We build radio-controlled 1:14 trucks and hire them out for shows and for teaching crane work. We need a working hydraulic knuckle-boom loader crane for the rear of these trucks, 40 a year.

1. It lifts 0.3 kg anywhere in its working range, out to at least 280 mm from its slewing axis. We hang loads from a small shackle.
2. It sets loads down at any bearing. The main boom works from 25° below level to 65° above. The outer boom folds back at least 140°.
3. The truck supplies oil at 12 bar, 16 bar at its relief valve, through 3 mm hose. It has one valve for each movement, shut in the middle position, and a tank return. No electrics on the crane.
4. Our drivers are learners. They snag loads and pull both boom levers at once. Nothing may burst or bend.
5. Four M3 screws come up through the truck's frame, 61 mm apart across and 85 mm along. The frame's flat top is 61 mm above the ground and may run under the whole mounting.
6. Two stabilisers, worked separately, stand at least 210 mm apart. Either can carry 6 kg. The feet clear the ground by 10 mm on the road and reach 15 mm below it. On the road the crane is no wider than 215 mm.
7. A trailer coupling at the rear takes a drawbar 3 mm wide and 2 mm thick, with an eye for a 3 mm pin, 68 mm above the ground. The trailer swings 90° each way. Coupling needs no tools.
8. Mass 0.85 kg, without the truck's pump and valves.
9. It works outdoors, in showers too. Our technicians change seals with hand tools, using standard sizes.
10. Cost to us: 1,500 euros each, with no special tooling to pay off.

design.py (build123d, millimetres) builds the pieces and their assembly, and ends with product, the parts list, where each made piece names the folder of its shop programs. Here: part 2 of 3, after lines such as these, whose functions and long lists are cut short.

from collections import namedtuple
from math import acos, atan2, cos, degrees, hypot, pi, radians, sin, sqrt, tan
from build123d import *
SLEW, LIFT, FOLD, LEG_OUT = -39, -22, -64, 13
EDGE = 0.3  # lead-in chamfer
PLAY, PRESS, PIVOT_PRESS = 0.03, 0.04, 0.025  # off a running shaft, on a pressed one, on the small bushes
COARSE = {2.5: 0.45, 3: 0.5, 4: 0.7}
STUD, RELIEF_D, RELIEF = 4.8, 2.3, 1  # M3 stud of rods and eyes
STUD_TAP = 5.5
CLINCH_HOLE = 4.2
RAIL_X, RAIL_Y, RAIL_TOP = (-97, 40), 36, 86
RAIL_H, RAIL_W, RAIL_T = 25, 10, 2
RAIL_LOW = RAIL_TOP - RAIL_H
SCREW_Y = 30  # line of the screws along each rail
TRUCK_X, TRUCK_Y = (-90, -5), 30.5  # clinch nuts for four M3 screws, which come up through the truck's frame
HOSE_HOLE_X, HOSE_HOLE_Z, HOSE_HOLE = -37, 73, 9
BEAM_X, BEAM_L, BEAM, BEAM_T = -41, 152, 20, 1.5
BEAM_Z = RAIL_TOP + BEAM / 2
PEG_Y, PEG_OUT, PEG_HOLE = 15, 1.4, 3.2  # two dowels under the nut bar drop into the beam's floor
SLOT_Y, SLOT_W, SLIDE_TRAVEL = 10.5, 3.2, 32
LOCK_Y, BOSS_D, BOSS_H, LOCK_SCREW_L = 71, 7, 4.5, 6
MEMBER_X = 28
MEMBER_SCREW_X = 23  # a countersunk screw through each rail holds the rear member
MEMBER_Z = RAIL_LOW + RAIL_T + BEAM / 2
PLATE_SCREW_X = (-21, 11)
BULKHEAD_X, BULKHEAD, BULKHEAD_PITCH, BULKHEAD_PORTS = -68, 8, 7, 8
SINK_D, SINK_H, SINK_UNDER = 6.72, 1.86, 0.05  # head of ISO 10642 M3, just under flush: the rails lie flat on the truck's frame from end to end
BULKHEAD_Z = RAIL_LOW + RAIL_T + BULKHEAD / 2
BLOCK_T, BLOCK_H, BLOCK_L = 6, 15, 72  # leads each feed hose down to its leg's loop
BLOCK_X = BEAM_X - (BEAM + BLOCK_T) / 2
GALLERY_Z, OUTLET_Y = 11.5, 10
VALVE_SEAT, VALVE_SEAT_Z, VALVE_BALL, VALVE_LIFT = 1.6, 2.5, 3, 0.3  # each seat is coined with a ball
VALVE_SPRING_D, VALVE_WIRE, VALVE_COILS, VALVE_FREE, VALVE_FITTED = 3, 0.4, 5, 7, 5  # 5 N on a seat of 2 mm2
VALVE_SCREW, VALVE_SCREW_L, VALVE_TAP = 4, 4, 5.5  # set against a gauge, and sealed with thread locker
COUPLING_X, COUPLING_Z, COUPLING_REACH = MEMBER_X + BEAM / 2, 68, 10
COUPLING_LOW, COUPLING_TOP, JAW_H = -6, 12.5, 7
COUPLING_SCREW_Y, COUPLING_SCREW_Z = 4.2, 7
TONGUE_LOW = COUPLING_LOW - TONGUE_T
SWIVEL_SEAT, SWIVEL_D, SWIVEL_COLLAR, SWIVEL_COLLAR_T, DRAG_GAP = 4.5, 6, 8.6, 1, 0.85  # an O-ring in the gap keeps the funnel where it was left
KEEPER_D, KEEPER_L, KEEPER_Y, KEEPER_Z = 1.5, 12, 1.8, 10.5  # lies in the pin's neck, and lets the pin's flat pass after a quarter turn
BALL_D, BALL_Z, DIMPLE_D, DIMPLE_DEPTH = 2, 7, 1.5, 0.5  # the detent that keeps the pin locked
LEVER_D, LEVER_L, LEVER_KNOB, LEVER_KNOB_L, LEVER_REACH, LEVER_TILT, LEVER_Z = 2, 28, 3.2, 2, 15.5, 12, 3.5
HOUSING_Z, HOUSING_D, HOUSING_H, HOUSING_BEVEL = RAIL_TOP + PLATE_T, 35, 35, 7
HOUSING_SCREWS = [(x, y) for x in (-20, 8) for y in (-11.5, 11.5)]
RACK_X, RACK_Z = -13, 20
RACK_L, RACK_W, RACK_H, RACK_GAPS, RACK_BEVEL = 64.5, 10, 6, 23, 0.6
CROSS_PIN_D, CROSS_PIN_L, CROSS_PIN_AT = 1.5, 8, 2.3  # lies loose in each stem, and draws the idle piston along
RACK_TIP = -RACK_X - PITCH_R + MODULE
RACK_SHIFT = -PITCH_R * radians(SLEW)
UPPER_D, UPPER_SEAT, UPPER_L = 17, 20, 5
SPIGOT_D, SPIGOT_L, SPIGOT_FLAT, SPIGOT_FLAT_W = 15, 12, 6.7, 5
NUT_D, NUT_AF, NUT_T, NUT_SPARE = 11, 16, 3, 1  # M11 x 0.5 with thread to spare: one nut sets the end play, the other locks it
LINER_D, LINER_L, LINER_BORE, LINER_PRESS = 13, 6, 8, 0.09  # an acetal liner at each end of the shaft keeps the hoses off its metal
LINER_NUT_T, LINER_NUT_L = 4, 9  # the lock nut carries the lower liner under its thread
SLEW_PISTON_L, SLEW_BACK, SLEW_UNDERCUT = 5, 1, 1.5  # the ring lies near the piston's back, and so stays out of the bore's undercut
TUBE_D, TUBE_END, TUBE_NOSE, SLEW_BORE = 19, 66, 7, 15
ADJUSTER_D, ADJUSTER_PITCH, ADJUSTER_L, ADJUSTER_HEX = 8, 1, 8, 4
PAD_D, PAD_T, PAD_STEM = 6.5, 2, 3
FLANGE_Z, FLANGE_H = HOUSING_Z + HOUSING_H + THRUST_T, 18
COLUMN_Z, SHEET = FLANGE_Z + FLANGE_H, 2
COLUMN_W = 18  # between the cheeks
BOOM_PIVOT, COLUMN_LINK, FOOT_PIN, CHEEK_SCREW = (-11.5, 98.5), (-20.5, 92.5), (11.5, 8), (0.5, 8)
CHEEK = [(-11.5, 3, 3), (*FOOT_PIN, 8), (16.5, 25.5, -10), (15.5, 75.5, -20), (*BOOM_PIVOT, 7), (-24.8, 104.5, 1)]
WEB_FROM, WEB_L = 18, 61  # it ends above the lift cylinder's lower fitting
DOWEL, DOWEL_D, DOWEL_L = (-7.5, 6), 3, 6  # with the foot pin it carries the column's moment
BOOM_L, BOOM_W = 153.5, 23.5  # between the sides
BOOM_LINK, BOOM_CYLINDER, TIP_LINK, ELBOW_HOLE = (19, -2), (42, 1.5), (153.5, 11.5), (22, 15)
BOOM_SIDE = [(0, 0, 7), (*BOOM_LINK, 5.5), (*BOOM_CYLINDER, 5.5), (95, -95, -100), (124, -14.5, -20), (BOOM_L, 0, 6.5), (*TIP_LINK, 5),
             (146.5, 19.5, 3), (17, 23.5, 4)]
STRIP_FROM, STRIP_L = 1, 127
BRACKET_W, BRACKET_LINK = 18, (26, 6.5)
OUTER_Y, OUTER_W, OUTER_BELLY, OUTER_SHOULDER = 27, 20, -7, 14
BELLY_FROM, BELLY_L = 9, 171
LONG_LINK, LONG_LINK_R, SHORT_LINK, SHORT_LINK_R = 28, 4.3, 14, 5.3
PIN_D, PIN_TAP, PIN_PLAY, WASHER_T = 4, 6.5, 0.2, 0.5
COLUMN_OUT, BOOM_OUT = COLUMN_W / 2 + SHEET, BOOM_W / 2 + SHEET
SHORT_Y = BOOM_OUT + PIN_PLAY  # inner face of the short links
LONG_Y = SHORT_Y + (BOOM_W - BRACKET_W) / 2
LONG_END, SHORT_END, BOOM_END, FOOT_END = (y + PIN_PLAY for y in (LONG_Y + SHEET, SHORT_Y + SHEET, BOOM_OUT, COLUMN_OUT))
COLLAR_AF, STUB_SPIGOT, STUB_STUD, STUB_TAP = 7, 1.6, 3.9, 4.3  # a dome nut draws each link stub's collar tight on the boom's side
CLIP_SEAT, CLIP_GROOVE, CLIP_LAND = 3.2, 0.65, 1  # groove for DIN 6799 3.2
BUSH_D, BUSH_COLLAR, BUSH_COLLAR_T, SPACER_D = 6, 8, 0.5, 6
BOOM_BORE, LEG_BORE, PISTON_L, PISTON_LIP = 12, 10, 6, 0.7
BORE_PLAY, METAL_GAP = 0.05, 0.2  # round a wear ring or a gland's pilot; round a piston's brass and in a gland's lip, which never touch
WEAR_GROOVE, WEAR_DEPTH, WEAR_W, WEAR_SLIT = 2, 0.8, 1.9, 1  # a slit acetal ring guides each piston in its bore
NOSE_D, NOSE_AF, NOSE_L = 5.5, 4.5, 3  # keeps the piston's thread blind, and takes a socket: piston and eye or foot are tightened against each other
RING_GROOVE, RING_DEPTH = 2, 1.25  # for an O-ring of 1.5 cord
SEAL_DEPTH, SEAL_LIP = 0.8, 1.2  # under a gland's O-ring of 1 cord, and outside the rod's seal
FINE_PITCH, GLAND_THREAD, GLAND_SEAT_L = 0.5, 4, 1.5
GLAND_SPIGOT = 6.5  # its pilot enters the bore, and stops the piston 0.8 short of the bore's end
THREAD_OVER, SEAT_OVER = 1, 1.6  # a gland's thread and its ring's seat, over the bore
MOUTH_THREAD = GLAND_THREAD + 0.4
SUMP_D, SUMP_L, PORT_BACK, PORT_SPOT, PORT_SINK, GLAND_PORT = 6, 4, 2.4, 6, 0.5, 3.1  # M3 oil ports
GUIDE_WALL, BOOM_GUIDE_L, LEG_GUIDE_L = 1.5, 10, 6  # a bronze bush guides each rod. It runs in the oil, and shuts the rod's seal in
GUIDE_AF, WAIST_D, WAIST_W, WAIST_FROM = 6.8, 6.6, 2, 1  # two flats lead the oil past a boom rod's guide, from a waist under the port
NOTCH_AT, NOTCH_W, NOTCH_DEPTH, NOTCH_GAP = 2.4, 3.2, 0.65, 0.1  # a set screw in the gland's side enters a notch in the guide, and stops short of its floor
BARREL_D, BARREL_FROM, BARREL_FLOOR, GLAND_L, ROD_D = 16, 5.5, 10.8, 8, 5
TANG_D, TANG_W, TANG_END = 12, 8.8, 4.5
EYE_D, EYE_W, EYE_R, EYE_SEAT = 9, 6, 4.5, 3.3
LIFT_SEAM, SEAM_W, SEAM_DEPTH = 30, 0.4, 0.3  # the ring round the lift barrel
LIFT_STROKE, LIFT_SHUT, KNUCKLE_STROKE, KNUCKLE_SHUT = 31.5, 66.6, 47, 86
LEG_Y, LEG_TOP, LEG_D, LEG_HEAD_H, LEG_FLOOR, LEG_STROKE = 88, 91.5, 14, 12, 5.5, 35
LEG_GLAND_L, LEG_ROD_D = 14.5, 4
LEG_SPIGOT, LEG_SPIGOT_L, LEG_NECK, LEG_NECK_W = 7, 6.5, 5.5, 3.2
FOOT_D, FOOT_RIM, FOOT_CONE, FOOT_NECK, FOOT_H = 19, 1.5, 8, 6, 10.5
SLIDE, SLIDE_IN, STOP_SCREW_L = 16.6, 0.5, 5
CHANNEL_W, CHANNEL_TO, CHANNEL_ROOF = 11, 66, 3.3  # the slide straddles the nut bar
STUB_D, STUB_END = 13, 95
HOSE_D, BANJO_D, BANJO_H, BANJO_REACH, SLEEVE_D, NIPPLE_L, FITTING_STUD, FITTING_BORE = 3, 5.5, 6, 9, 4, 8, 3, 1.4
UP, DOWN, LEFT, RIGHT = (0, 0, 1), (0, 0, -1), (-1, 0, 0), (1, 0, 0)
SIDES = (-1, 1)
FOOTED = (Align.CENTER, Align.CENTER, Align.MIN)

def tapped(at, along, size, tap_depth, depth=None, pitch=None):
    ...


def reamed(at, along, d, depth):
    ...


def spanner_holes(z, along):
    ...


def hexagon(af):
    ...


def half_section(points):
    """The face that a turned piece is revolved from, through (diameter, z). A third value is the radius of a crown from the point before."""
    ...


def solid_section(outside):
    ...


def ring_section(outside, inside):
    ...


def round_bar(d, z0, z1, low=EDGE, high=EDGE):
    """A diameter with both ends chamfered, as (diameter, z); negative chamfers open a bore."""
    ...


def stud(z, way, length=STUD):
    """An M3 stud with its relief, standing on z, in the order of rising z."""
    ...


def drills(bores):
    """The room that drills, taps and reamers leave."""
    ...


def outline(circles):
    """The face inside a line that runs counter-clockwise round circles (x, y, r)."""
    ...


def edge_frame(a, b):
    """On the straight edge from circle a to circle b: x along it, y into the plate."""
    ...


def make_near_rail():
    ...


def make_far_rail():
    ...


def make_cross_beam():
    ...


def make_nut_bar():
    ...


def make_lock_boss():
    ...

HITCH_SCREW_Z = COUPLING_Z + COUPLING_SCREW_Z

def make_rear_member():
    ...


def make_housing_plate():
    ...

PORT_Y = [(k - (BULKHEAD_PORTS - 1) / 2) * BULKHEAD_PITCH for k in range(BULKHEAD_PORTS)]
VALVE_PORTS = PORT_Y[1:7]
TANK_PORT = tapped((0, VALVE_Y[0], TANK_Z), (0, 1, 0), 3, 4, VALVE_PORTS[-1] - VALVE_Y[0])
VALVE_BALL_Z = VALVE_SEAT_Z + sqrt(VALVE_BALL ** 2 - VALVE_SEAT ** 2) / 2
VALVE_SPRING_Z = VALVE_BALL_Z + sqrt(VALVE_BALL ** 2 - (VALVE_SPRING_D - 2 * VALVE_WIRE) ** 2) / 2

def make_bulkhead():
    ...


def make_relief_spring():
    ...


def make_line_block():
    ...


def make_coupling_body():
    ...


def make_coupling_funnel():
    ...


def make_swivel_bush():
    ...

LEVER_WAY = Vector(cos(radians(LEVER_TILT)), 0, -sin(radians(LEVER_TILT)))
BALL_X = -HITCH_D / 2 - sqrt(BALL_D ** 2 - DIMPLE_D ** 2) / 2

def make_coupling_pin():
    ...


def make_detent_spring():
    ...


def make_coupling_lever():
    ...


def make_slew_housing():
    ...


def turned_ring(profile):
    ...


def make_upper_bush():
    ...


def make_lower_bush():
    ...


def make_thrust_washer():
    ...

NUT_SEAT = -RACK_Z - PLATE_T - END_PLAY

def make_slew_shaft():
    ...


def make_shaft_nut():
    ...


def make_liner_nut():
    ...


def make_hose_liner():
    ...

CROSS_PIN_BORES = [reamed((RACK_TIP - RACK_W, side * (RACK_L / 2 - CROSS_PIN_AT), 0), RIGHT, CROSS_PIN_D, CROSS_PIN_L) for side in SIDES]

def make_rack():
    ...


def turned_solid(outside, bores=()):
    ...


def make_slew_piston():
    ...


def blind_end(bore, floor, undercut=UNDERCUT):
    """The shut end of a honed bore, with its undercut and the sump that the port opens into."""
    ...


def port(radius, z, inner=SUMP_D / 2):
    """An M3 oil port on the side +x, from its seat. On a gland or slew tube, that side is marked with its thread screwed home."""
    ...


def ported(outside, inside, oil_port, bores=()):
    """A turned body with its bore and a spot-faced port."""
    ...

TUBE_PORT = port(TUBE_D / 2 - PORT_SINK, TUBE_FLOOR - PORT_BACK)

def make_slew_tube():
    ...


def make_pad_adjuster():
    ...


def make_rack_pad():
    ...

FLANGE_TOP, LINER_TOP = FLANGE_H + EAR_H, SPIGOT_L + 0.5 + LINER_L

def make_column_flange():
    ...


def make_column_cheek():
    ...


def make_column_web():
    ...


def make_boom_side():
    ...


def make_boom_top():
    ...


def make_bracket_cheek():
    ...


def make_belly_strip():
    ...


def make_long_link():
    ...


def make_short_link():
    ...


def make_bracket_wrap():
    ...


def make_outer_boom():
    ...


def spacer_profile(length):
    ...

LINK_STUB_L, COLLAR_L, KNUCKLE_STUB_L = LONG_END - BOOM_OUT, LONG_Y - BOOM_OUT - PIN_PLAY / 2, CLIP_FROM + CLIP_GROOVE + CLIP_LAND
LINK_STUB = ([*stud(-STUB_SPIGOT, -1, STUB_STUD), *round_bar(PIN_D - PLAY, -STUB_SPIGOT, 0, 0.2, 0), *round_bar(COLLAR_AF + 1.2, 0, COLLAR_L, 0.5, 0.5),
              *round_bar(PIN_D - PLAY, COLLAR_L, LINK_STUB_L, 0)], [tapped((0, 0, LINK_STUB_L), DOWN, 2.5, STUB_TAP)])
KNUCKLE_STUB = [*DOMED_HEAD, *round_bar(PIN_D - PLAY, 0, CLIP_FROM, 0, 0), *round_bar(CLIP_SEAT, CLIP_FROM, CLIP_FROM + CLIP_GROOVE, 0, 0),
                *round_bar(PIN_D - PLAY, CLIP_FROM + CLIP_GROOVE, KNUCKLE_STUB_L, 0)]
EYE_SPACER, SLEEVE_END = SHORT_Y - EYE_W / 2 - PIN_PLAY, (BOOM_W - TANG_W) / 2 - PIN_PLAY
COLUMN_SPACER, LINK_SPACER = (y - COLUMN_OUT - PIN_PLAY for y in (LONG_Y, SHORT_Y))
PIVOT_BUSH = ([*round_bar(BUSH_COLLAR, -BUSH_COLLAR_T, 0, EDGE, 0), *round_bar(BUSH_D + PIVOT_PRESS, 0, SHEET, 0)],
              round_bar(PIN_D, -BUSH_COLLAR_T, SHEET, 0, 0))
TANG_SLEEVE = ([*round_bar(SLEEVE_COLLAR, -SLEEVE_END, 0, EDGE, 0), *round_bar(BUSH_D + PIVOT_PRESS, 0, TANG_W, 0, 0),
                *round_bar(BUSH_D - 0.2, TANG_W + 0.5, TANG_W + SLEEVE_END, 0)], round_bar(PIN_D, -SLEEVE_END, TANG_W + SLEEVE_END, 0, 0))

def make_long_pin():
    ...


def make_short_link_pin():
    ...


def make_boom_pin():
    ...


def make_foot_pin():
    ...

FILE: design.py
def make_link_stub():
    with BuildPart() as stub:
        add(turned_solid(*LINK_STUB))
        extrude(hexagon(COLLAR_AF), 2 * LINK_STUB_L, both=True, mode=Mode.INTERSECT)
    return stub.part


def make_knuckle_stub():
    return turned_solid(KNUCKLE_STUB)


def make_pivot_bush():
    return turned_ring(PIVOT_BUSH)


def make_eye_spacer():
    return turned_ring(spacer_profile(EYE_SPACER))


def make_tang_sleeve():
    return turned_ring(TANG_SLEEVE)


def make_column_spacer():
    return turned_ring(spacer_profile(COLUMN_SPACER))


def make_link_spacer():
    return turned_ring(spacer_profile(LINK_SPACER))


# ================================================================ Cylinders and stabilisers

def barrel_end(floor, stroke):
    return floor + PISTON_L + stroke + GLAND_SPIGOT


def barrel_mouth(bore, end, threaded=True):
    """Lead-in for the piston's ring, thread and seat for the gland."""
    core, thread_from = bore + THREAD_OVER - FINE_PITCH, end - MOUTH_THREAD
    return [(bore, thread_from - 1.3), (core, thread_from - 0.8), (core, thread_from),
            *round_bar(core + FINE_PITCH * threaded, thread_from, end - GLAND_SEAT_L, 0, 0)[not threaded:],
            *round_bar(bore + SEAT_OVER, end - GLAND_SEAT_L, end, 0, -EDGE)]


LIFT_END, KNUCKLE_END, LEG_END = barrel_end(BARREL_FLOOR, LIFT_STROKE), barrel_end(BARREL_FLOOR, KNUCKLE_STROKE), barrel_end(LEG_FLOOR, LEG_STROKE)
BARREL_PORT = port(BARREL_D / 2 - PORT_SINK, BARREL_FLOOR - PORT_BACK)
LIFT_TANG, KNUCKLE_TANG = (reamed((0, -TANG_W / 2, 0), (0, 1, 0), d, TANG_W) for d in (PIN_D, BUSH_D))


def barrel_outside(end):
    return [*round_bar(TANG_D, -TANG_END, BARREL_FROM, 1.5, 0), *round_bar(BARREL_D, BARREL_FROM, end)]


def make_barrel(end, tang):
    with BuildPart() as barrel:
        add(ported(barrel_outside(end), [*blind_end(BOOM_BORE, BARREL_FLOOR), *barrel_mouth(BOOM_BORE, end)], BARREL_PORT))
        with BuildSketch(Plane.XY.offset(BARREL_FROM)):
            Circle(BARREL_D)
            Rectangle(BARREL_D, TANG_W, mode=Mode.SUBTRACT)
        extrude(amount=-BARREL_D, mode=Mode.SUBTRACT)
        add(drills([tang]), mode=Mode.SUBTRACT)
    return barrel.part


def make_lift_barrel():
    with BuildPart() as barrel:
        add(make_barrel(LIFT_END, LIFT_TANG))
        with BuildSketch(Plane.XY.offset(LIFT_SEAM)):
            Circle(BARREL_D)
            Circle(BARREL_D / 2 - SEAM_DEPTH, mode=Mode.SUBTRACT)
        extrude(amount=SEAM_W, mode=Mode.SUBTRACT)
    return barrel.part


def make_knuckle_barrel():
    return make_barrel(KNUCKLE_END, KNUCKLE_TANG)


def gland_profile(d, bore, length, rod, guide_length, notch):
    """Outside, inside, port and drilled holes; the zero is the shoulder that seats on the barrel. Seal and guide go in from the inner end."""
    lip, seat = length - SEAL_LIP, rod + 2 * GUIDE_WALL
    seal = lip - RING_GROOVE
    outside = [*round_bar(bore - BORE_PLAY, -GLAND_SPIGOT, -GLAND_THREAD, 0.2, 0),
               *round_bar(bore + THREAD_OVER, -GLAND_THREAD, -GLAND_SEAT_L, (THREAD_OVER + BORE_PLAY) / 2, 0),
               *round_bar(bore + SEAT_OVER - 2 * SEAL_DEPTH, -GLAND_SEAT_L, 0, 0, 0), *round_bar(d, 0, length, 0, 0.4)]
    inside = [*round_bar(seat + EDGE, -GLAND_SPIGOT, seal - guide_length - EDGE, -EDGE, 0), *round_bar(seat, seal - guide_length, seal, 0, 0),
              *round_bar(rod + 2 * RING_DEPTH, seal, lip, 0, 0), *round_bar(rod + METAL_GAP, lip, length, 0, -EDGE)]
    guide_screw = tapped((-d / 2, 0, seal - notch), RIGHT, 3, (d - seat) / 2 + 1)
    return outside, inside, port(d / 2 - PORT_SINK, GLAND_PORT, seat / 2), [*spanner_holes(length, DOWN), guide_screw]


# A piston's wear ring lies toward the floor, so that its O-ring stays 1.3 clear of the bore's undercut.
WEAR_END, RING_FROM = PISTON_LIP + WEAR_GROOVE, PISTON_L - PISTON_LIP - RING_GROOVE


def piston_profile(bore):
    brass = bore - METAL_GAP
    return ([*round_bar(NOSE_D, -NOSE_L, 0, 0.5, 0), *round_bar(brass, 0, PISTON_LIP, EDGE, 0), *round_bar(bore - 2 * WEAR_DEPTH, PISTON_LIP, WEAR_END, 0, 0),
             *round_bar(brass, WEAR_END, RING_FROM, 0, 0), *round_bar(bore - 2 * RING_DEPTH, RING_FROM, RING_FROM + RING_GROOVE, 0, 0),
             *round_bar(brass, RING_FROM + RING_GROOVE, PISTON_L, 0)], [tapped((0, 0, PISTON_L), DOWN, 3, STUD_TAP)])


def make_piston(bore):
    with BuildPart() as piston:
        add(turned_solid(*piston_profile(bore)))
        with BuildSketch():
            Circle(NOSE_D)
            add(hexagon(NOSE_AF), mode=Mode.SUBTRACT)
        extrude(amount=-NOSE_L, mode=Mode.SUBTRACT)
    return piston.part


def wear_ring_profile(bore):
    return round_bar(bore - BORE_PLAY, -WEAR_W / 2, WEAR_W / 2, 0, 0.2), round_bar(bore - 2 * WEAR_DEPTH, -WEAR_W / 2, WEAR_W / 2, 0, 0)


def make_wear_ring(bore):
    with BuildPart() as ring:
        revolve(ring_section(*wear_ring_profile(bore)), Axis.Z)
        Box(bore, WEAR_SLIT, 2 * WEAR_W, align=(Align.MIN, Align.CENTER, Align.CENTER), mode=Mode.SUBTRACT)
    return ring.part


def make_boom_wear_ring():
    return make_wear_ring(BOOM_BORE)


def make_leg_wear_ring():
    return make_wear_ring(LEG_BORE)


# A boom rod's guide has a waist near each end, so that it may go in either way round.
BOOM_GUIDE_D, LEG_GUIDE_D = (rod + 2 * GUIDE_WALL - PLAY for rod in (ROD_D, LEG_ROD_D))
WAISTS = [(z, z + WAIST_W) for z in (WAIST_FROM, BOOM_GUIDE_L - WAIST_FROM - WAIST_W)]
BOOM_GUIDE = ([*round_bar(BOOM_GUIDE_D, 0, WAISTS[0][0], EDGE, 0), *round_bar(WAIST_D, *WAISTS[0], 0, 0),
               *round_bar(BOOM_GUIDE_D, WAISTS[0][1], WAISTS[1][0], 0, 0), *round_bar(WAIST_D, *WAISTS[1], 0, 0),
               *round_bar(BOOM_GUIDE_D, WAISTS[1][1], BOOM_GUIDE_L, 0)], round_bar(ROD_D, 0, BOOM_GUIDE_L, -EDGE, -EDGE))
LEG_GUIDE = round_bar(LEG_GUIDE_D, 0, LEG_GUIDE_L), round_bar(LEG_ROD_D, 0, LEG_GUIDE_L, -EDGE, -EDGE)
BOOM_GLAND = gland_profile(BARREL_D, BOOM_BORE, GLAND_L, ROD_D, BOOM_GUIDE_L, NOTCH_AT)
LEG_GLAND = gland_profile(LEG_D, LEG_BORE, LEG_GLAND_L, LEG_ROD_D, LEG_GUIDE_L, LEG_GUIDE_L / 2)


def make_rod_guide(profile, rod, *notches):
    with BuildPart() as guide:
        revolve(ring_section(*profile), Axis.Z)
        with Locations(*[(NOTCH_DEPTH - rod / 2 - GUIDE_WALL, 0, z) for z in notches]):
            Box(2, 3 * rod, NOTCH_W, align=(Align.MAX, Align.CENTER, Align.CENTER), mode=Mode.SUBTRACT)
    return guide.part


def make_boom_rod_guide():
    with BuildPart() as guide:
        add(make_rod_guide(BOOM_GUIDE, ROD_D, NOTCH_AT, BOOM_GUIDE_L - NOTCH_AT))
        Box(2 * BOOM_GUIDE_D, GUIDE_AF, 3 * BOOM_GUIDE_L, mode=Mode.INTERSECT)
    return guide.part


def make_leg_rod_guide():
    return make_rod_guide(LEG_GUIDE, LEG_ROD_D, LEG_GUIDE_L / 2)


def make_boom_gland():
    return ported(*BOOM_GLAND)


def make_leg_gland():
    return ported(*LEG_GLAND)


def make_boom_piston():
    return make_piston(BOOM_BORE)


def make_leg_piston():
    return make_piston(LEG_BORE)


LIFT_ROD, KNUCKLE_ROD = (shut - EYE_SEAT - BARREL_FLOOR - PISTON_L for shut in (LIFT_SHUT, KNUCKLE_SHUT))
LEG_ROD = LEG_TOP - LEG_FLOOR - LEG_OUT - PISTON_L - FOOT_H
LEG_ROD_OUTSIDE = [*stud(0, -1), *round_bar(LEG_ROD_D - PLAY, 0, LEG_ROD, 0.2, 0.2), *stud(LEG_ROD, 1)]
EYE = [*stud(-EYE_SEAT, -1), *round_bar(EYE_D, -EYE_SEAT, EYE_R, 1.5, 1.5)]
EYE_BORE = reamed((0, -EYE_W / 2, 0), (0, 1, 0), PIN_D, EYE_W)


def rod_profile(length):
    return [*stud(0, -1), *round_bar(ROD_D - PLAY, 0, length)], [tapped((0, 0, length), DOWN, 3, STUD_TAP)]


def make_lift_rod():
    return turned_solid(*rod_profile(LIFT_ROD))


def make_knuckle_rod():
    return turned_solid(*rod_profile(KNUCKLE_ROD))


def make_leg_rod():
    return turned_solid(LEG_ROD_OUTSIDE)


def make_rod_eye():
    with BuildPart() as eye:
        revolve(solid_section(EYE), Axis.Z)
        Box(2 * EYE_D, EYE_W, 3 * EYE_D, mode=Mode.INTERSECT)
        add(drills([EYE_BORE]), mode=Mode.SUBTRACT)
    return eye.part


# The leg barrel's zero is the top of its square head, with z toward the foot.
LEG_NECK_Z = BEAM_Z - LEG_TOP - 0.8
LEG_SPIGOT_OUTSIDE = [*round_bar(LEG_SPIGOT - PLAY, -LEG_SPIGOT_L, -LEG_NECK_Z - LEG_NECK_W / 2, EDGE, 0),
                      *round_bar(LEG_NECK, -LEG_NECK_Z - LEG_NECK_W / 2, LEG_NECK_W / 2 - LEG_NECK_Z, 0, 0),
                      *round_bar(LEG_SPIGOT - PLAY, LEG_NECK_W / 2 - LEG_NECK_Z, 0, 0, 0)]
LEG_BLANK = 19
LEG_OUTSIDE = [*LEG_SPIGOT_OUTSIDE, *round_bar(LEG_BLANK, 0, LEG_HEAD_H, 0, 0), *round_bar(LEG_D, LEG_HEAD_H, LEG_END, 0)]
LEG_HEAD = LEG_D + 0.4
LEG_PORT = port(LEG_HEAD / 2, LEG_FLOOR - PORT_BACK)


def make_leg_barrel():
    with BuildPart() as barrel:
        revolve(solid_section(LEG_OUTSIDE), Axis.Z)
        Box(LEG_HEAD, LEG_HEAD, 3 * LEG_END, mode=Mode.INTERSECT)
        revolve(solid_section([*blind_end(LEG_BORE, LEG_FLOOR), *barrel_mouth(LEG_BORE, LEG_END)]), Axis.Z, mode=Mode.SUBTRACT)
        add(drills([LEG_PORT]), mode=Mode.SUBTRACT)
    return barrel.part


FOOT = ([(FOOT_D - 2 * EDGE, 0), (FOOT_D, EDGE), (FOOT_D, FOOT_RIM), *round_bar(FOOT_NECK, FOOT_CONE, FOOT_H, 0)],
        [tapped((0, 0, FOOT_H), DOWN, 3, STUD_TAP), *spanner_holes(0, UP)])


def make_foot():
    return turned_solid(*FOOT)


# The slide's zero is the middle of the beam, with z outward and y up. It is a square bar, turned round at its end.
SLIDE_END, SLIDE_BLANK, SLIDE_FLAT = BEAM_L / 2 + 0.5, 24, LEG_TOP - BEAM_Z
SLIDE_CONE = SLIDE_END + (SLIDE_BLANK - STUB_D) / 2
SLIDE_OUTSIDE = [*round_bar(SLIDE_BLANK, SLIDE_IN, SLIDE_END, 0, 0), *round_bar(STUB_D, SLIDE_CONE, STUB_END, 0, 1)]
SLIDE_FLAT_FROM = LEG_Y - LEG_HEAD / 2 - 0.3
SLIDE_SOCKET = reamed((0, SLIDE_FLAT, LEG_Y), (0, 1, 0), LEG_SPIGOT, LEG_SPIGOT_L)
STOP_BORE = tapped((0, SLIDE / 2, SLOT_Y), (0, -1, 0), 3, CHANNEL_ROOF + 1)
LEG_SCREW_BORE = tapped((-STUB_D / 2, SLIDE_FLAT + LEG_NECK_Z, LEG_Y), RIGHT, 3, (STUB_D - LEG_SPIGOT) / 2 + 1)


def slide_plan(end):
    half = SLIDE / 2
    return Plane.XZ * outline([(1 - half, SLIDE_IN + 1, 1), (half - 1, SLIDE_IN + 1, 1), (half, end, 0), (-half, end, 0)])


def slide_channel():
    return Plane.XZ.offset(CHANNEL_ROOF - SLIDE / 2) * outline([(0, z, CHANNEL_W / 2) for z in (-CHANNEL_W / 2, CHANNEL_TO)])


def make_slide():
    with BuildPart() as slide:
        revolve(solid_section(SLIDE_OUTSIDE), Axis.Z)
        extrude(slide_plan(STUB_END + 1), SLIDE / 2, both=True, mode=Mode.INTERSECT)
        extrude(slide_channel(), SLIDE, dir=(0, -1, 0), mode=Mode.SUBTRACT)
        with Locations((0, SLIDE_FLAT, SLIDE_FLAT_FROM)):
            Box(SLIDE_BLANK, SLIDE, SLIDE_BLANK, align=(Align.CENTER, Align.MAX, Align.MIN), mode=Mode.SUBTRACT)
        add(drills([SLIDE_SOCKET, STOP_BORE, LEG_SCREW_BORE]), mode=Mode.SUBTRACT)
    return slide.part


# ================================================================ Bought parts

def hex_socket(af, top, depth):
    return Solid.extrude(Pos(0, 0, top) * hexagon(af), (0, 0, -depth))


def shank(d, length):
    return [(0.77 * d, -length), (d, 0.12 * d - length), (d, 0)]


def make_button_screw(d, length):
    """ISO 7380"""
    head, high, key = {2.5: (4.7, 1.4, 1.5), 3: (5.7, 1.65, 2)}[d]
    with BuildPart() as screw:
        revolve(solid_section([*shank(d, length), (head, 0), (head, 0.15 * high), (0.42 * head, high, 0.55 * head)]), Axis.Z)
        add(hex_socket(key, high, 0.65 * high), mode=Mode.SUBTRACT)
    return screw.part


def make_countersunk_screw(length):
    """ISO 10642, M3"""
    with BuildPart() as screw:
        revolve(solid_section([*shank(3, length)[:2], (3, -SINK_H), (SINK_D, 0)]), Axis.Z)
        add(hex_socket(2, 0, 1.3), mode=Mode.SUBTRACT)
    return screw.part


def make_dowel(d, length):
    """ISO 2338"""
    return turned_solid(round_bar(d, 0, length, d / 10, d / 10))


def make_dome_nut():
    """DIN 1587, M3"""
    with BuildPart() as nut:
        revolve(half_section([(3, 0), *round_bar(6.4, 0, 2.4, 0.4, 0.4), (5.2, 2.4), (5.2, 3.4), (0, 6, 2.6), (0, 3.6), (3, 3.6)]), Axis.Z)
        extrude(hexagon(5.5), 6, dir=UP, mode=Mode.INTERSECT)
    return nut.part


def make_ball(d):
    with BuildPart() as ball:
        Sphere(d / 2)
    return ball.part


def make_set_screw(length, d=3):
    """ISO 4026"""
    with BuildPart() as screw:
        revolve(solid_section(shank(d, length)), Axis.Z)
        add(hex_socket(d / 2, 0, 1.5), mode=Mode.SUBTRACT)
    return screw.part


def make_washer(bore, d, thickness):
    """ISO 7089"""
    return turned_ring((round_bar(d, 0, thickness, 0, 0), round_bar(bore, 0, thickness, 0, 0)))


def make_clip():
    """DIN 6799 3.2, open toward x"""
    with BuildPart() as clip:
        with BuildSketch():
            Circle(3.5)
            Circle(CLIP_SEAT / 2, mode=Mode.SUBTRACT)
            Rectangle(4, 2.7, align=(Align.MIN, Align.CENTER), mode=Mode.SUBTRACT)
        extrude(amount=0.6)
    return clip.part


def make_clinch_nut():
    return turned_ring(([(CLINCH_HOLE, -0.9), (CLINCH_HOLE, 0), (6.3, 0), (6.3, 1.5)], [(3, -0.9), (3, 1.5)]))


def make_o_ring(bore, cord):
    with BuildPart() as ring:
        Torus((bore + cord) / 2, cord / 2)
    return ring.part


def make_grommet():
    lip = HOSE_HOLE + 1.6
    return turned_ring(([(lip - 1, -1), (lip, -0.5), (lip, 0), (HOSE_HOLE, 0), (HOSE_HOLE, RAIL_T), (lip, RAIL_T), (lip, RAIL_T + 0.5), (lip - 1, RAIL_T + 1)],
                        round_bar(HOSE_HOLE - 2, -1, RAIL_T + 1, -0.5, -0.5)))


def make_banjo():
    """Swivelling M3 elbow with its sealing washer and hose sleeve; the hose leaves along x."""
    with BuildPart() as banjo:
        revolve(solid_section([*shank(3, FITTING_STUD), *round_bar(BANJO_D, 0, BANJO_H, 0, 0.5)]), Axis.Z)
        with Locations(Plane.YZ * Pos(0, BANJO_H / 2)):
            Cylinder(SLEEVE_D / 2, BANJO_REACH, align=FOOTED)
            Cylinder(FITTING_BORE / 2, BANJO_REACH, align=FOOTED, mode=Mode.SUBTRACT)
        with Locations((0, 0, -FITTING_STUD)):
            Cylinder(FITTING_BORE / 2 + 0.1, FITTING_STUD + BANJO_H / 2 + 1, align=FOOTED, mode=Mode.SUBTRACT)
        add(hex_socket(2, BANJO_H, 1.2), mode=Mode.SUBTRACT)
    return banjo.part


def make_nipple():
    """Straight M3 nipple with its sealing washer and hose sleeve."""
    with BuildPart() as nipple:
        revolve(solid_section([*shank(3, FITTING_STUD), *round_bar(SLEEVE_D, 0, NIPPLE_L, 0)]), Axis.Z)
        with BuildSketch():
            RegularPolygon(2.5, 6, major_radius=False)
        extrude(amount=2)
        Cylinder(FITTING_BORE / 2, 3 * NIPPLE_L, mode=Mode.SUBTRACT)
    return nipple.part


# ================================================================ Where things stand

def place(origin, z_dir, x_dir=None):
    return Plane(origin=origin, z_dir=z_dir, x_dir=x_dir).location


def spot(frame, *point):
    return (frame * Pos(*point)).position


def heading(frame, *way):
    return spot(frame, *way) - frame.position


def in_plane(point, angle=0):
    """A frame at (x, z) of the booms' plane, with its x raised by an angle."""
    return Pos(point[0], 0, point[1]) * Rot(0, -angle, 0)


def apart(a, b):
    return (b.position - a.position).length


def toward(a, b):
    """A frame at the pin a, with its x toward the pin b."""
    return place(a.position, (b.position - a.position).cross(ACROSS), b.position - a.position)


def shared_pin(long_pin, short_pin):
    """Where the long and the short links meet."""
    d = apart(long_pin, short_pin)
    x = (LONG_LINK ** 2 - SHORT_LINK ** 2 + d ** 2) / (2 * d)
    return toward(long_pin, short_pin) * Pos(x, 0, -sqrt(LONG_LINK ** 2 - x ** 2))


def plates(frame, inner):
    """Near and far place of a plate whose inner face lies so far from the booms' plane."""
    return [frame * Pos(0, y, 0) * Rot(90, 0, 0) for y in (-inner, inner + SHEET)]


def outward(frame, y):
    """Near and far place on a pin, with z away from the booms' plane."""
    return [frame * Pos(0, side * y, 0) * Rot(-side * 90, 0, 0) for side in SIDES]


def on_edge(frame, edge, start):
    """Place of a strip that lies flush along a plate's edge."""
    return frame * Rot(90, 0, 0) * edge * Pos(start, 0, 0) * Rot(-90, 0, 0)


def cylinder(base, eye):
    """Frame of a barrel: z toward the rod's eye, x toward the ports."""
    frame = toward(base, eye)
    return place(frame.position, heading(frame, 1, 0, 0), heading(frame, 0, 0, 1))


def on_port(frame, oil_port, way):
    return frame * place(oil_port.at, -Vector(oil_port.along), way)


COLUMN = Rot(0, 0, SLEW) * Pos(0, 0, COLUMN_Z)
ACROSS = heading(COLUMN, 0, 1, 0)
INNER = COLUMN * in_plane(BOOM_PIVOT, LIFT)
OUTER = INNER * in_plane((BOOM_L, 0), FOLD)
AT_COLUMN_LINK, AT_LIFT_FOOT = COLUMN * in_plane(COLUMN_LINK), COLUMN * in_plane(FOOT_PIN)
AT_BOOM_LINK, AT_KNUCKLE_FOOT, AT_TIP_LINK = (INNER * in_plane(p) for p in (BOOM_LINK, BOOM_CYLINDER, TIP_LINK))
AT_BRACKET_LINK = OUTER * in_plane(BRACKET_LINK)
AT_LIFT_EYE, AT_KNUCKLE_EYE = shared_pin(AT_COLUMN_LINK, AT_BOOM_LINK), shared_pin(AT_TIP_LINK, AT_BRACKET_LINK)
LIFT_BARREL, KNUCKLE_BARREL = cylinder(AT_LIFT_FOOT, AT_LIFT_EYE), cylinder(AT_KNUCKLE_FOOT, AT_KNUCKLE_EYE)
LIFT_OPEN, KNUCKLE_OPEN = apart(AT_LIFT_FOOT, AT_LIFT_EYE), apart(AT_KNUCKLE_FOOT, AT_KNUCKLE_EYE)
SLIDES = [place((BEAM_X, 0, BEAM_Z), (0, side, 0), (-side, 0, 0)) for side in SIDES]
LEGS = [place((BEAM_X, side * LEG_Y, LEG_TOP), DOWN, LEFT) for side in SIDES]
TUBES = [place((RACK_X, side * TUBE_END, HOUSING_Z + RACK_Z), (0, -side, 0), DOWN) for side in SIDES]
RACK = Pos(RACK_X, RACK_SHIFT, HOUSING_Z + RACK_Z)
SLEW_PISTONS = outward(RACK, RACK_L / 2)
RACK_PAD = place((RACK_X + RACK_TIP - RACK_W - PAD_T, 0, HOUSING_Z + RACK_Z), RIGHT)
JAW = Pos(COUPLING_X + COUPLING_REACH, 0, COUPLING_Z)
HITCH = JAW * Pos(0, 0, COUPLING_TOP)
VALVES = [Pos(BULKHEAD_X, y, BULKHEAD_Z) for y in VALVE_PORTS]
LINER_NUT = place((0, 0, HOUSING_Z + RACK_Z + NUT_SEAT - NUT_T), DOWN, RIGHT)
LINERS = [COLUMN * Pos(0, 0, LINER_TOP - LINER_L - FLANGE_H), LINER_NUT * Pos(0, 0, LINER_NUT_T)]

# The four double-acting cylinders, in the order lift, knuckle, near leg, far leg
RODS = [LIFT_BARREL * Pos(0, 0, LIFT_OPEN - EYE_SEAT - LIFT_ROD), KNUCKLE_BARREL * Pos(0, 0, KNUCKLE_OPEN - EYE_SEAT - KNUCKLE_ROD),
        *(leg * Pos(0, 0, LEG_FLOOR + LEG_OUT + PISTON_L) for leg in LEGS)]
GLANDS = [LIFT_BARREL * Pos(0, 0, LIFT_END), KNUCKLE_BARREL * Pos(0, 0, KNUCKLE_END),
          *(leg * Pos(0, 0, LEG_END) * Rot(0, 0, -side * 90) for side, leg in zip(SIDES, LEGS))]
PISTONS = [rod * Pos(0, 0, -PISTON_L) for rod in RODS]

ROD_SEALS = [gland * Pos(0, 0, length - SEAL_LIP - RING_GROOVE) for gland, length in zip(GLANDS, (GLAND_L, GLAND_L, LEG_GLAND_L, LEG_GLAND_L))]
GUIDE_SCREWS = [seal * place((NOTCH_DEPTH - NOTCH_GAP - rod / 2 - GUIDE_WALL - 4, 0, -notch), LEFT) for seal, rod, notch in zip(
    ROD_SEALS, (ROD_D, ROD_D, LEG_ROD_D, LEG_ROD_D), (NOTCH_AT, NOTCH_AT, LEG_GUIDE_L / 2, LEG_GUIDE_L / 2))]

# Pins with a screw and a washer at each end: (frame, half length)
PINS = [(AT_LIFT_FOOT, FOOT_END), (AT_COLUMN_LINK, LONG_END), (INNER, BOOM_END), (AT_BOOM_LINK, SHORT_END), (AT_LIFT_EYE, LONG_END),
        (AT_KNUCKLE_FOOT, BOOM_END), (AT_BRACKET_LINK, SHORT_END), (AT_KNUCKLE_EYE, LONG_END)]

BANJOS = {"lift foot": on_port(LIFT_BARREL, BARREL_PORT, DOWN), "lift gland": on_port(GLANDS[0], BOOM_GLAND[2], DOWN),
          "knuckle foot": on_port(KNUCKLE_BARREL, BARREL_PORT, DOWN), "knuckle gland": on_port(GLANDS[1], BOOM_GLAND[2], DOWN),
          **{("leg head", s): on_port(leg, LEG_PORT, UP) for s, leg in zip(SIDES, LEGS)},
          **{("leg gland", s): on_port(gland, LEG_GLAND[2], DOWN) for s, gland in zip(SIDES, GLANDS[2:])},
          **{("tube", s): on_port(tube, TUBE_PORT, UP) for s, tube in zip(SIDES, TUBES)},
          **{("feed", s): place((BLOCK_X, s * BLOCK_L / 2, RAIL_TOP + GALLERY_Z), (0, s, 0), LEFT) for s in SIDES},
          **{("outlet", s): place((BLOCK_X, s * OUTLET_Y, RAIL_TOP), DOWN, RIGHT) for s in SIDES},
          "tank": on_port(Pos(BULKHEAD_X, 0, BULKHEAD_Z), TANK_PORT, LEFT)}


def under(x, y, z):
    """Place of a screw or washer that comes from below."""
    return place((x, y, z), DOWN)


if __name__ == "__main__":
    cheek, boom_side, bracket_cheek, long_link, short_link = make_column_cheek(), make_boom_side(), make_bracket_cheek(), make_long_link(), make_short_link()
    slew_tube, slew_piston, slide, leg_barrel, leg_gland, leg_rod, foot = (
        make_slew_tube(), make_slew_piston(), make_slide(), make_leg_barrel(), make_leg_gland(), make_leg_rod(), make_foot())
    boom_gland, boom_piston, leg_piston, rod_eye = make_boom_gland(), make_boom_piston(), make_leg_piston(), make_rod_eye()
    pivot_bush, lock_boss, dowel, banjo, nipple = make_pivot_bush(), make_lock_boss(), make_dowel(DOWEL_D, DOWEL_L), make_banjo(), make_nipple()
    long_pin, short_link_pin, boom_pin, link_stub, knuckle_stub = make_long_pin(), make_short_link_pin(), make_boom_pin(), make_link_stub(), make_knuckle_stub()
    eye_spacer, column_spacer, link_spacer, hose_liner = make_eye_spacer(), make_column_spacer(), make_link_spacer(), make_hose_liner()
    boom_guide, leg_guide, boom_wear_ring, leg_wear_ring = make_boom_rod_guide(), make_leg_rod_guide(), make_boom_wear_ring(), make_leg_wear_ring()
    relief_ball, relief_spring, relief_screw = make_ball(VALVE_BALL), make_relief_spring(), make_set_screw(VALVE_SCREW_L, VALVE_SCREW)
    dome_nut, nut_washer, stub_screw = make_dome_nut(), make_washer(3.2, 7, WASHER_T), make_button_screw(2.5, 4)
    pin_screw, pin_washer, short_screw, long_screw = make_button_screw(2.5, 6), make_washer(2.7, 6, WASHER_T), make_button_screw(3, 5), make_button_screw(3, 8)
    sunk_screw, set_screw, stop_screw, lock_screw = make_countersunk_screw(8), make_set_screw(4), make_set_screw(STOP_SCREW_L), make_set_screw(LOCK_SCREW_L)
    cross_pin, clinch_nut, grommet, clip = make_dowel(CROSS_PIN_D, CROSS_PIN_L), make_clinch_nut(), make_grommet(), make_clip()
    boom_ring, leg_ring, slew_ring = (make_o_ring(bore - 3, 1.5) for bore in (BOOM_BORE, LEG_BORE, SLEW_BORE))
    boom_gland_ring, leg_gland_ring = (make_o_ring(bore, 1) for bore in (BOOM_BORE, LEG_BORE))
    rod_seal, leg_seal = (make_o_ring(rod, 1.5) for rod in (ROD_D, LEG_ROD_D))
    flange_under, on_pin = RAIL_TOP - RAIL_T, Rot(90, 0, 0)

    assembly = Compound(children=[
        place((0, -RAIL_Y, RAIL_LOW + RAIL_H / 2), (0, 1, 0), RIGHT) * make_near_rail(),  # Near rail-1
        place((0, RAIL_Y, RAIL_LOW + RAIL_H / 2), (0, -1, 0), RIGHT) * make_far_rail(),  # Far rail-1
        Pos(BEAM_X, 0, BEAM_Z) * make_cross_beam(),  # Cross beam-1
        Pos(BEAM_X, 0, RAIL_TOP + BEAM_T) * make_nut_bar(),  # Nut bar-1
        *[Pos(BEAM_X, side * PEG_Y, RAIL_TOP + BEAM_T - PEG_OUT) * dowel for side in SIDES],  # Bar dowel
        *[place((BEAM_X - BEAM / 2, side * LOCK_Y, BEAM_Z), LEFT) * lock_boss for side in SIDES],  # Lock boss
        Pos(MEMBER_X, 0, MEMBER_Z) * make_rear_member(),  # Rear member-1
        Pos(0, 0, RAIL_TOP) * make_housing_plate(),  # Housing plate-1
        Pos(BULKHEAD_X, 0, BULKHEAD_Z) * make_bulkhead(),  # Bulkhead-1
        *[at * Pos(0, 0, VALVE_BALL_Z) * relief_ball for at in VALVES],  # Relief ball
        *[at * Pos(0, 0, VALVE_SPRING_Z) * relief_spring for at in VALVES],  # Relief spring
        *[at * Pos(0, 0, VALVE_SPRING_Z + VALVE_FITTED + VALVE_SCREW_L) * relief_screw for at in VALVES],  # Relief screw
        Pos(BLOCK_X, 0, RAIL_TOP) * make_line_block(),  # Line block-1
        JAW * make_coupling_body(),  # Coupling body-1
        JAW * make_coupling_funnel(),  # Coupling funnel-1
        JAW * Pos(0, 0, COUPLING_LOW) * make_swivel_bush(),  # Swivel bush-1
        JAW * Pos(0, 0, TONGUE_LOW - DRAG_GAP / 2) * make_o_ring(SWIVEL_D, 1),  # Drag ring-1
        JAW * place((-COUPLING_REACH, KEEPER_Y, KEEPER_Z), RIGHT) * make_dowel(KEEPER_D, KEEPER_L),  # Keeper-1
        JAW * Pos(BALL_X, 0, BALL_Z) * make_ball(BALL_D),  # Detent ball-1
        JAW * place((-COUPLING_REACH, 0, BALL_Z), RIGHT) * make_detent_spring(),  # Detent spring-1
        HITCH * make_coupling_pin(),  # Coupling pin-1
        HITCH * place(Vector(0, 0, LEVER_Z) - LEVER_WAY * LEVER_REACH, LEVER_WAY) * make_coupling_lever(),  # Coupling lever-1
        Pos(0, 0, HOUSING_Z) * make_slew_housing(),  # Slew housing-1
        Pos(0, 0, HOUSING_Z + HOUSING_H - UPPER_L) * make_upper_bush(),  # Upper bush-1
        Pos(0, 0, HOUSING_Z) * make_lower_bush(),  # Lower bush-1
        Pos(0, 0, HOUSING_Z + HOUSING_H) * make_thrust_washer(),  # Thrust washer-1
        Pos(0, 0, HOUSING_Z + RACK_Z) * Rot(0, 0, SLEW) * make_slew_shaft(),  # Slew shaft-1
        Pos(LINER_NUT.position) * make_shaft_nut(),  # Shaft nut-1
        LINER_NUT * make_liner_nut(),  # Liner nut-1
        *[at * hose_liner for at in LINERS],  # Hose liner
        RACK * make_rack(),  # Rack-1
        *[at * slew_piston for at in SLEW_PISTONS],  # Slew piston
        *[RACK * place(bore.at, bore.along) * cross_pin for bore in CROSS_PIN_BORES],  # Cross pin
        *[at * Pos(0, 0, SLEW_BACK + RING_GROOVE / 2) * slew_ring for at in SLEW_PISTONS],  # Slew piston ring
        *[at * slew_tube for at in TUBES],  # Slew tube
        RACK_PAD * make_rack_pad(),  # Rack pad-1
        RACK_PAD * Pos(0, 0, -ADJUSTER_L) * make_pad_adjuster(),  # Pad adjuster-1
        COLUMN * Pos(0, 0, -FLANGE_H) * make_column_flange(),  # Column flange-1
        COLUMN * place((-SPIGOT_FLAT - 10, 0, SPIGOT_L / 2 - FLANGE_H), LEFT) * make_set_screw(10),  # Flange set screw-1
        *[at * cheek for at in plates(COLUMN, COLUMN_W / 2)],  # Column cheek
        on_edge(COLUMN, edge_frame(CHEEK[-1], CHEEK[0]), WEB_FROM) * make_column_web(),  # Column web-1
        *[at * boom_side for at in plates(INNER, BOOM_W / 2)],  # Boom side
        on_edge(INNER, edge_frame(*BOOM_SIDE[-2:]), STRIP_FROM) * make_boom_top(),  # Boom top-1
        *[at * pivot_bush for pin in (INNER, OUTER) for at in outward(pin, BOOM_W / 2)],  # Pivot bush
        *[at * bracket_cheek for at in plates(OUTER, BRACKET_W / 2)],  # Bracket cheek
        OUTER * make_bracket_wrap(),  # Bracket wrap-1
        OUTER * Pos(0, OUTER_Y + OUTER_W / 2, OUTER_SHOULDER) * make_outer_boom(),  # Outer boom-1
        OUTER * Pos(BELLY_FROM, OUTER_Y + OUTER_W / 2, OUTER_BELLY) * make_belly_strip(),  # Belly strip-1
        *[at * long_link for a, b in ((AT_COLUMN_LINK, AT_LIFT_EYE), (AT_TIP_LINK, AT_KNUCKLE_EYE)) for at in plates(toward(a, b), LONG_Y)],  # Long link
        *[at * short_link for a, b in ((AT_BOOM_LINK, AT_LIFT_EYE), (AT_BRACKET_LINK, AT_KNUCKLE_EYE)) for at in plates(toward(a, b), SHORT_Y)],  # Short link
        AT_LIFT_FOOT * on_pin * make_foot_pin(),  # Foot pin-1
        *[at * on_pin * long_pin for at in (AT_COLUMN_LINK, AT_LIFT_EYE, AT_KNUCKLE_EYE)],  # Long pin
        *[at * on_pin * short_link_pin for at in (AT_BOOM_LINK, AT_BRACKET_LINK)],  # Short link pin
        *[at * on_pin * boom_pin for at in (INNER, AT_KNUCKLE_FOOT)],  # Boom pin
        *[at * link_stub for at in outward(AT_TIP_LINK, BOOM_OUT)],  # Link stub
        *[at * Rot(180, 0, 0) * nut_washer for at in outward(AT_TIP_LINK, BOOM_W / 2)],  # Nut washer
        *[at * Rot(180, 0, 0) * dome_nut for at in outward(AT_TIP_LINK, BOOM_W / 2 - WASHER_T)],  # Dome nut
        *[at * pin_washer for at in outward(AT_TIP_LINK, LONG_END)],  # Stub washer
        *[at * stub_screw for at in outward(AT_TIP_LINK, LONG_END + WASHER_T)],  # Stub screw
        *[at * knuckle_stub for at in outward(OUTER, BRACKET_W / 2)],  # Knuckle stub
        *[at * clip for at in outward(OUTER, BOOM_END)],  # Knuckle clip
        *[at * eye_spacer for pin in (AT_LIFT_EYE, AT_KNUCKLE_EYE) for at in outward(pin, (EYE_W + PIN_PLAY) / 2)],  # Eye spacer
        KNUCKLE_BARREL * place(KNUCKLE_TANG.at, KNUCKLE_TANG.along) * make_tang_sleeve(),  # Tang sleeve-1
        *[at * column_spacer for at in outward(AT_COLUMN_LINK, COLUMN_OUT + PIN_PLAY / 2)],  # Column spacer
        *[at * link_spacer for at in outward(AT_BRACKET_LINK, COLUMN_OUT + PIN_PLAY / 2)],  # Link spacer
        *[at * pin_washer for pin, y in PINS for at in outward(pin, y)],  # Pin washer
        *[at * pin_screw for pin, y in PINS for at in outward(pin, y + WASHER_T)],  # Pin screw
        *[at * pin_screw for at in outward(COLUMN * in_plane(CHEEK_SCREW), COLUMN_OUT)],  # Cheek screw
        *[at * dowel for at in outward(COLUMN * in_plane(DOWEL), COLUMN_OUT - DOWEL_L)],  # Cheek dowel
        LIFT_BARREL * make_lift_barrel(),  # Lift barrel-1
        KNUCKLE_BARREL * make_knuckle_barrel(),  # Knuckle barrel-1
        *[at * leg_barrel for at in LEGS],  # Leg barrel
        *[at * boom_gland for at in GLANDS[:2]],  # Boom gland
        *[at * leg_gland for at in GLANDS[2:]],  # Leg gland
        *[at * Pos(0, 0, -GLAND_SEAT_L / 2) * boom_gland_ring for at in GLANDS[:2]],  # Boom gland ring
        *[at * Pos(0, 0, -GLAND_SEAT_L / 2) * leg_gland_ring for at in GLANDS[2:]],  # Leg gland ring
        *[at * Pos(0, 0, RING_GROOVE / 2) * rod_seal for at in ROD_SEALS[:2]],  # Boom rod seal
        *[at * Pos(0, 0, RING_GROOVE / 2) * leg_seal for at in ROD_SEALS[2:]],  # Leg rod seal
        *[at * Pos(0, 0, -BOOM_GUIDE_L) * boom_guide for at in ROD_SEALS[:2]],  # Boom rod guide
        *[at * Pos(0, 0, -LEG_GUIDE_L) * leg_guide for at in ROD_SEALS[2:]],  # Leg rod guide
        *[at * set_screw for at in GUIDE_SCREWS[:2]],  # Boom guide screw
        *[at * set_screw for at in GUIDE_SCREWS[2:]],  # Leg guide screw
        RODS[0] * make_lift_rod(),  # Lift rod-1
        RODS[1] * make_knuckle_rod(),  # Knuckle rod-1
        *[at * leg_rod for at in RODS[2:]],  # Leg rod
        *[at * boom_piston for at in PISTONS[:2]],  # Boom piston
        *[at * leg_piston for at in PISTONS[2:]],  # Leg piston
        *[at * Pos(0, 0, RING_FROM + RING_GROOVE / 2) * boom_ring for at in PISTONS[:2]],  # Boom piston ring
        *[at * Pos(0, 0, RING_FROM + RING_GROOVE / 2) * leg_ring for at in PISTONS[2:]],  # Leg piston ring
        *[at * Pos(0, 0, WEAR_END - WEAR_GROOVE / 2) * boom_wear_ring for at in PISTONS[:2]],  # Boom wear ring
        *[at * Pos(0, 0, WEAR_END - WEAR_GROOVE / 2) * leg_wear_ring for at in PISTONS[2:]],  # Leg wear ring
        *[at * Pos(0, 0, length) * rod_eye for at, length in ((LIFT_BARREL, LIFT_OPEN), (KNUCKLE_BARREL, KNUCKLE_OPEN))],  # Rod eye
        *[at * slide for at in SLIDES],  # Slide
        *[Pos(BEAM_X, side * LEG_Y, 0) * foot for side in SIDES],  # Foot
        *[Pos(BEAM_X, side * SLOT_Y, BEAM_Z + BEAM / 2) * stop_screw for side in SIDES],  # Stop screw
        *[at * place((-LEG_NECK / 2 - 4, SLIDE_FLAT + LEG_NECK_Z, LEG_Y), LEFT) * set_screw for at in SLIDES],  # Leg set screw
        *[place((BEAM_X - SLIDE / 2 - LOCK_SCREW_L, side * LOCK_Y, BEAM_Z), LEFT) * lock_screw for side in SIDES],  # Lock screw
        *[under(BEAM_X, side * SCREW_Y, flange_under) * long_screw for side in SIDES],  # Beam screw
        *[under(x, side * SCREW_Y, flange_under) * short_screw for x in PLATE_SCREW_X for side in SIDES],  # Plate screw
        *[under(BLOCK_X, side * SCREW_Y, flange_under) * short_screw for side in SIDES],  # Block screw
        *[place((COUPLING_X - BEAM_T, side * COUPLING_SCREW_Y, HITCH_SCREW_Z), LEFT) * short_screw for side in SIDES],  # Coupling screw
        *[under(x, y, RAIL_TOP) * long_screw for x, y in HOUSING_SCREWS],  # Housing screw
        *[under(BULKHEAD_X, side * SCREW_Y, RAIL_LOW + SINK_UNDER) * sunk_screw for side in SIDES],  # Bulkhead screw
        *[Pos(MEMBER_SCREW_X, side * SCREW_Y, MEMBER_Z - BEAM / 2 + BEAM_T) * clinch_nut for side in SIDES],  # Clinch nut
        *[Pos(x, side * TRUCK_Y, RAIL_LOW + RAIL_T) * clinch_nut for side in SIDES for x in TRUCK_X],  # Mounting nut
        *[under(MEMBER_SCREW_X, side * SCREW_Y, RAIL_LOW + SINK_UNDER) * sunk_screw for side in SIDES],  # Member screw
        *[place((HOSE_HOLE_X, side * RAIL_Y, HOSE_HOLE_Z), (0, -side, 0)) * grommet for side in SIDES],  # Grommet
        *[at * banjo for at in BANJOS.values()],  # Banjo
        *[place((BULKHEAD_X + way * BULKHEAD / 2, y, BULKHEAD_Z), (way, 0, 0)) * nipple for way in SIDES for y in PORT_Y],  # Nipple
    ])

    # ---- What it is made of
    CUT, SECTION, BENT = "aluminium 6061-T6", "aluminium 6063-T6", "aluminium 5052-H32"
    BRASS, BRONZE, STAINLESS, STEEL = "brass C360", "phosphor bronze", "stainless steel 303", "alloy steel 42CrMo4"
    made = [
        (SECTION, "aluminium", ["Near rail", "Far rail", "Cross beam", "Rear member"]),
        (CUT, "aluminium", ["Bulkhead", "Line block", "Slew housing", "Slew tube", "Column flange", "Lift barrel", "Knuckle barrel", "Leg barrel",
                            "Boom gland", "Leg gland", "Slide", "Nut bar", "Lock boss", "Liner nut"]),
        (CUT, "#3b332b paint", ["Coupling body", "Coupling funnel"]),
        (BENT, "aluminium", ["Housing plate", "Column cheek", "Column web", "Boom side", "Boom top", "Bracket cheek", "Bracket wrap", "Outer boom", "Belly strip"]),
        (BRASS, "brass", ["Coupling pin", "Swivel bush", "Shaft nut", "Pad adjuster", "Boom piston", "Leg piston"]),
        ("brass C260", "brass", ["Coupling lever"]),
        (BRONZE, "bronze", ["Upper bush", "Lower bush", "Thrust washer", "Pivot bush", "Tang sleeve", "Boom rod guide", "Leg rod guide"]),
        ("stainless steel 304", "stainless steel", ["Detent spring", "Relief spring"]),
        (STEEL, "blackened steel", ["Slew shaft", "Rack"]),
        ("stainless steel 420", "stainless steel", ["Foot pin", "Long pin", "Short link pin", "Boom pin", "Lift rod", "Knuckle rod", "Leg rod"]),
        (STAINLESS, "stainless steel", ["Link stub", "Knuckle stub", "Rod eye", "Foot", "Eye spacer", "Column spacer", "Link spacer"]),
        ("mild steel S235", "nickel", ["Long link", "Short link"]),
        ("acetal (POM)", "white plastic", ["Rack pad", "Slew piston", "Hose liner", "Boom wear ring", "Leg wear ring"])]
    pieces = {name: {"folder": name.lower().replace(" ", "_"), "material": material, "finish": finish} for material, finish, names in made for name in names}
    pieces["Boom wear ring"]["flexible"] = pieces["Leg wear ring"]["flexible"] = True  # they are sprung open over the piston's lip
    pieces |= {name: {"bought": size, "finish": "stainless steel"} for name, size in {
        "Pin screw": "ISO7380 M2.5x6", "Cheek screw": "ISO7380 M2.5x6", "Pin washer": "ISO7089 M2.5", "Beam screw": "ISO7380 M3x8", "Cheek dowel": "ISO2338 3x6",
        "Plate screw": "ISO7380 M3x5", "Block screw": "ISO7380 M3x5", "Coupling screw": "ISO7380 M3x5", "Housing screw": "ISO7380 M3x8",
        "Bulkhead screw": "ISO10642 M3x8", "Member screw": "ISO10642 M3x8", "Clinch nut": "CLINCH M3", "Mounting nut": "CLINCH M3",
        "Stub screw": "ISO7380 M2.5x4", "Stub washer": "ISO7089 M2.5", "Dome nut": "DIN1587 M3", "Nut washer": "ISO7089 M3",
        "Bar dowel": "ISO2338 3x6", "Keeper": "ISO2338 1.5x12", "Cross pin": "ISO2338 1.5x8", "Detent ball": "BALL 2",
        "Relief ball": "BALL 3", "Relief screw": "ISO4026 M4x4", "Boom guide screw": "ISO4026 M3x4", "Leg guide screw": "ISO4026 M3x4",
        "Lock screw": "ISO4026 M3x6", "Stop screw": "ISO4026 M3x5", "Leg set screw": "ISO4026 M3x4", "Flange set screw": "ISO4026 M3x10"}.items()}
    pieces["Knuckle clip"] = {"bought": "DIN6799 3.2", "finish": "stainless steel", "flexible": True}
    pieces |= {name: {"bought": f"ORING {size}", "material": "rubber NBR", "finish": "black rubber"} for name, size in {
        "Boom piston ring": "9x1.5", "Leg piston ring": "7x1.5", "Slew piston ring": "12x1.5", "Boom gland ring": "12x1", "Leg gland ring": "10x1",
        "Boom rod seal": "5x1.5", "Leg rod seal": "4x1.5", "Drag ring": "6x1"}.items()}

    def thread(d, pitch, start, end, male):
        return {"male": male, "d": d, "pitch": pitch, "from": list(start), "to": list(end)}

    def outer_thread(d, pitch, z0, z1):
        return thread(d, pitch, (0, 0, z0), (0, 0, z1), True)

    def inner_thread(d, pitch, z0, z1):
        return thread(d, pitch, (0, 0, z0), (0, 0, z1), False)

    def tapped_threads(bores):
        return [thread(b.tap, b.pitch, b.at, Vector(b.at) + Vector(b.along) * b.tap_depth, False) for b in bores if b.tap]

    fitting = {"material": "brass", "finish": "nickel", "threads": [outer_thread(3, COARSE[3], 0, -FITTING_STUD)]}
    pieces["Banjo"] = {"bought": "swivel banjo hose nipple M3 with sealing washer and screwed sleeve, for 3 mm hose, 60 bar", "grams": 1.5, **fitting}
    pieces["Nipple"] = {"bought": "straight hose nipple M3 with sealing washer and screwed sleeve, for 3 mm hose, 60 bar", "grams": 0.9, **fitting}
    pieces["Grommet"] = {"bought": "open grommet 7 x 9 for 2 mm wall", "material": "rubber NBR", "finish": "black rubber", "grams": 0.2}

    low_stud = outer_thread(3, COARSE[3], -RELIEF, -STUD)
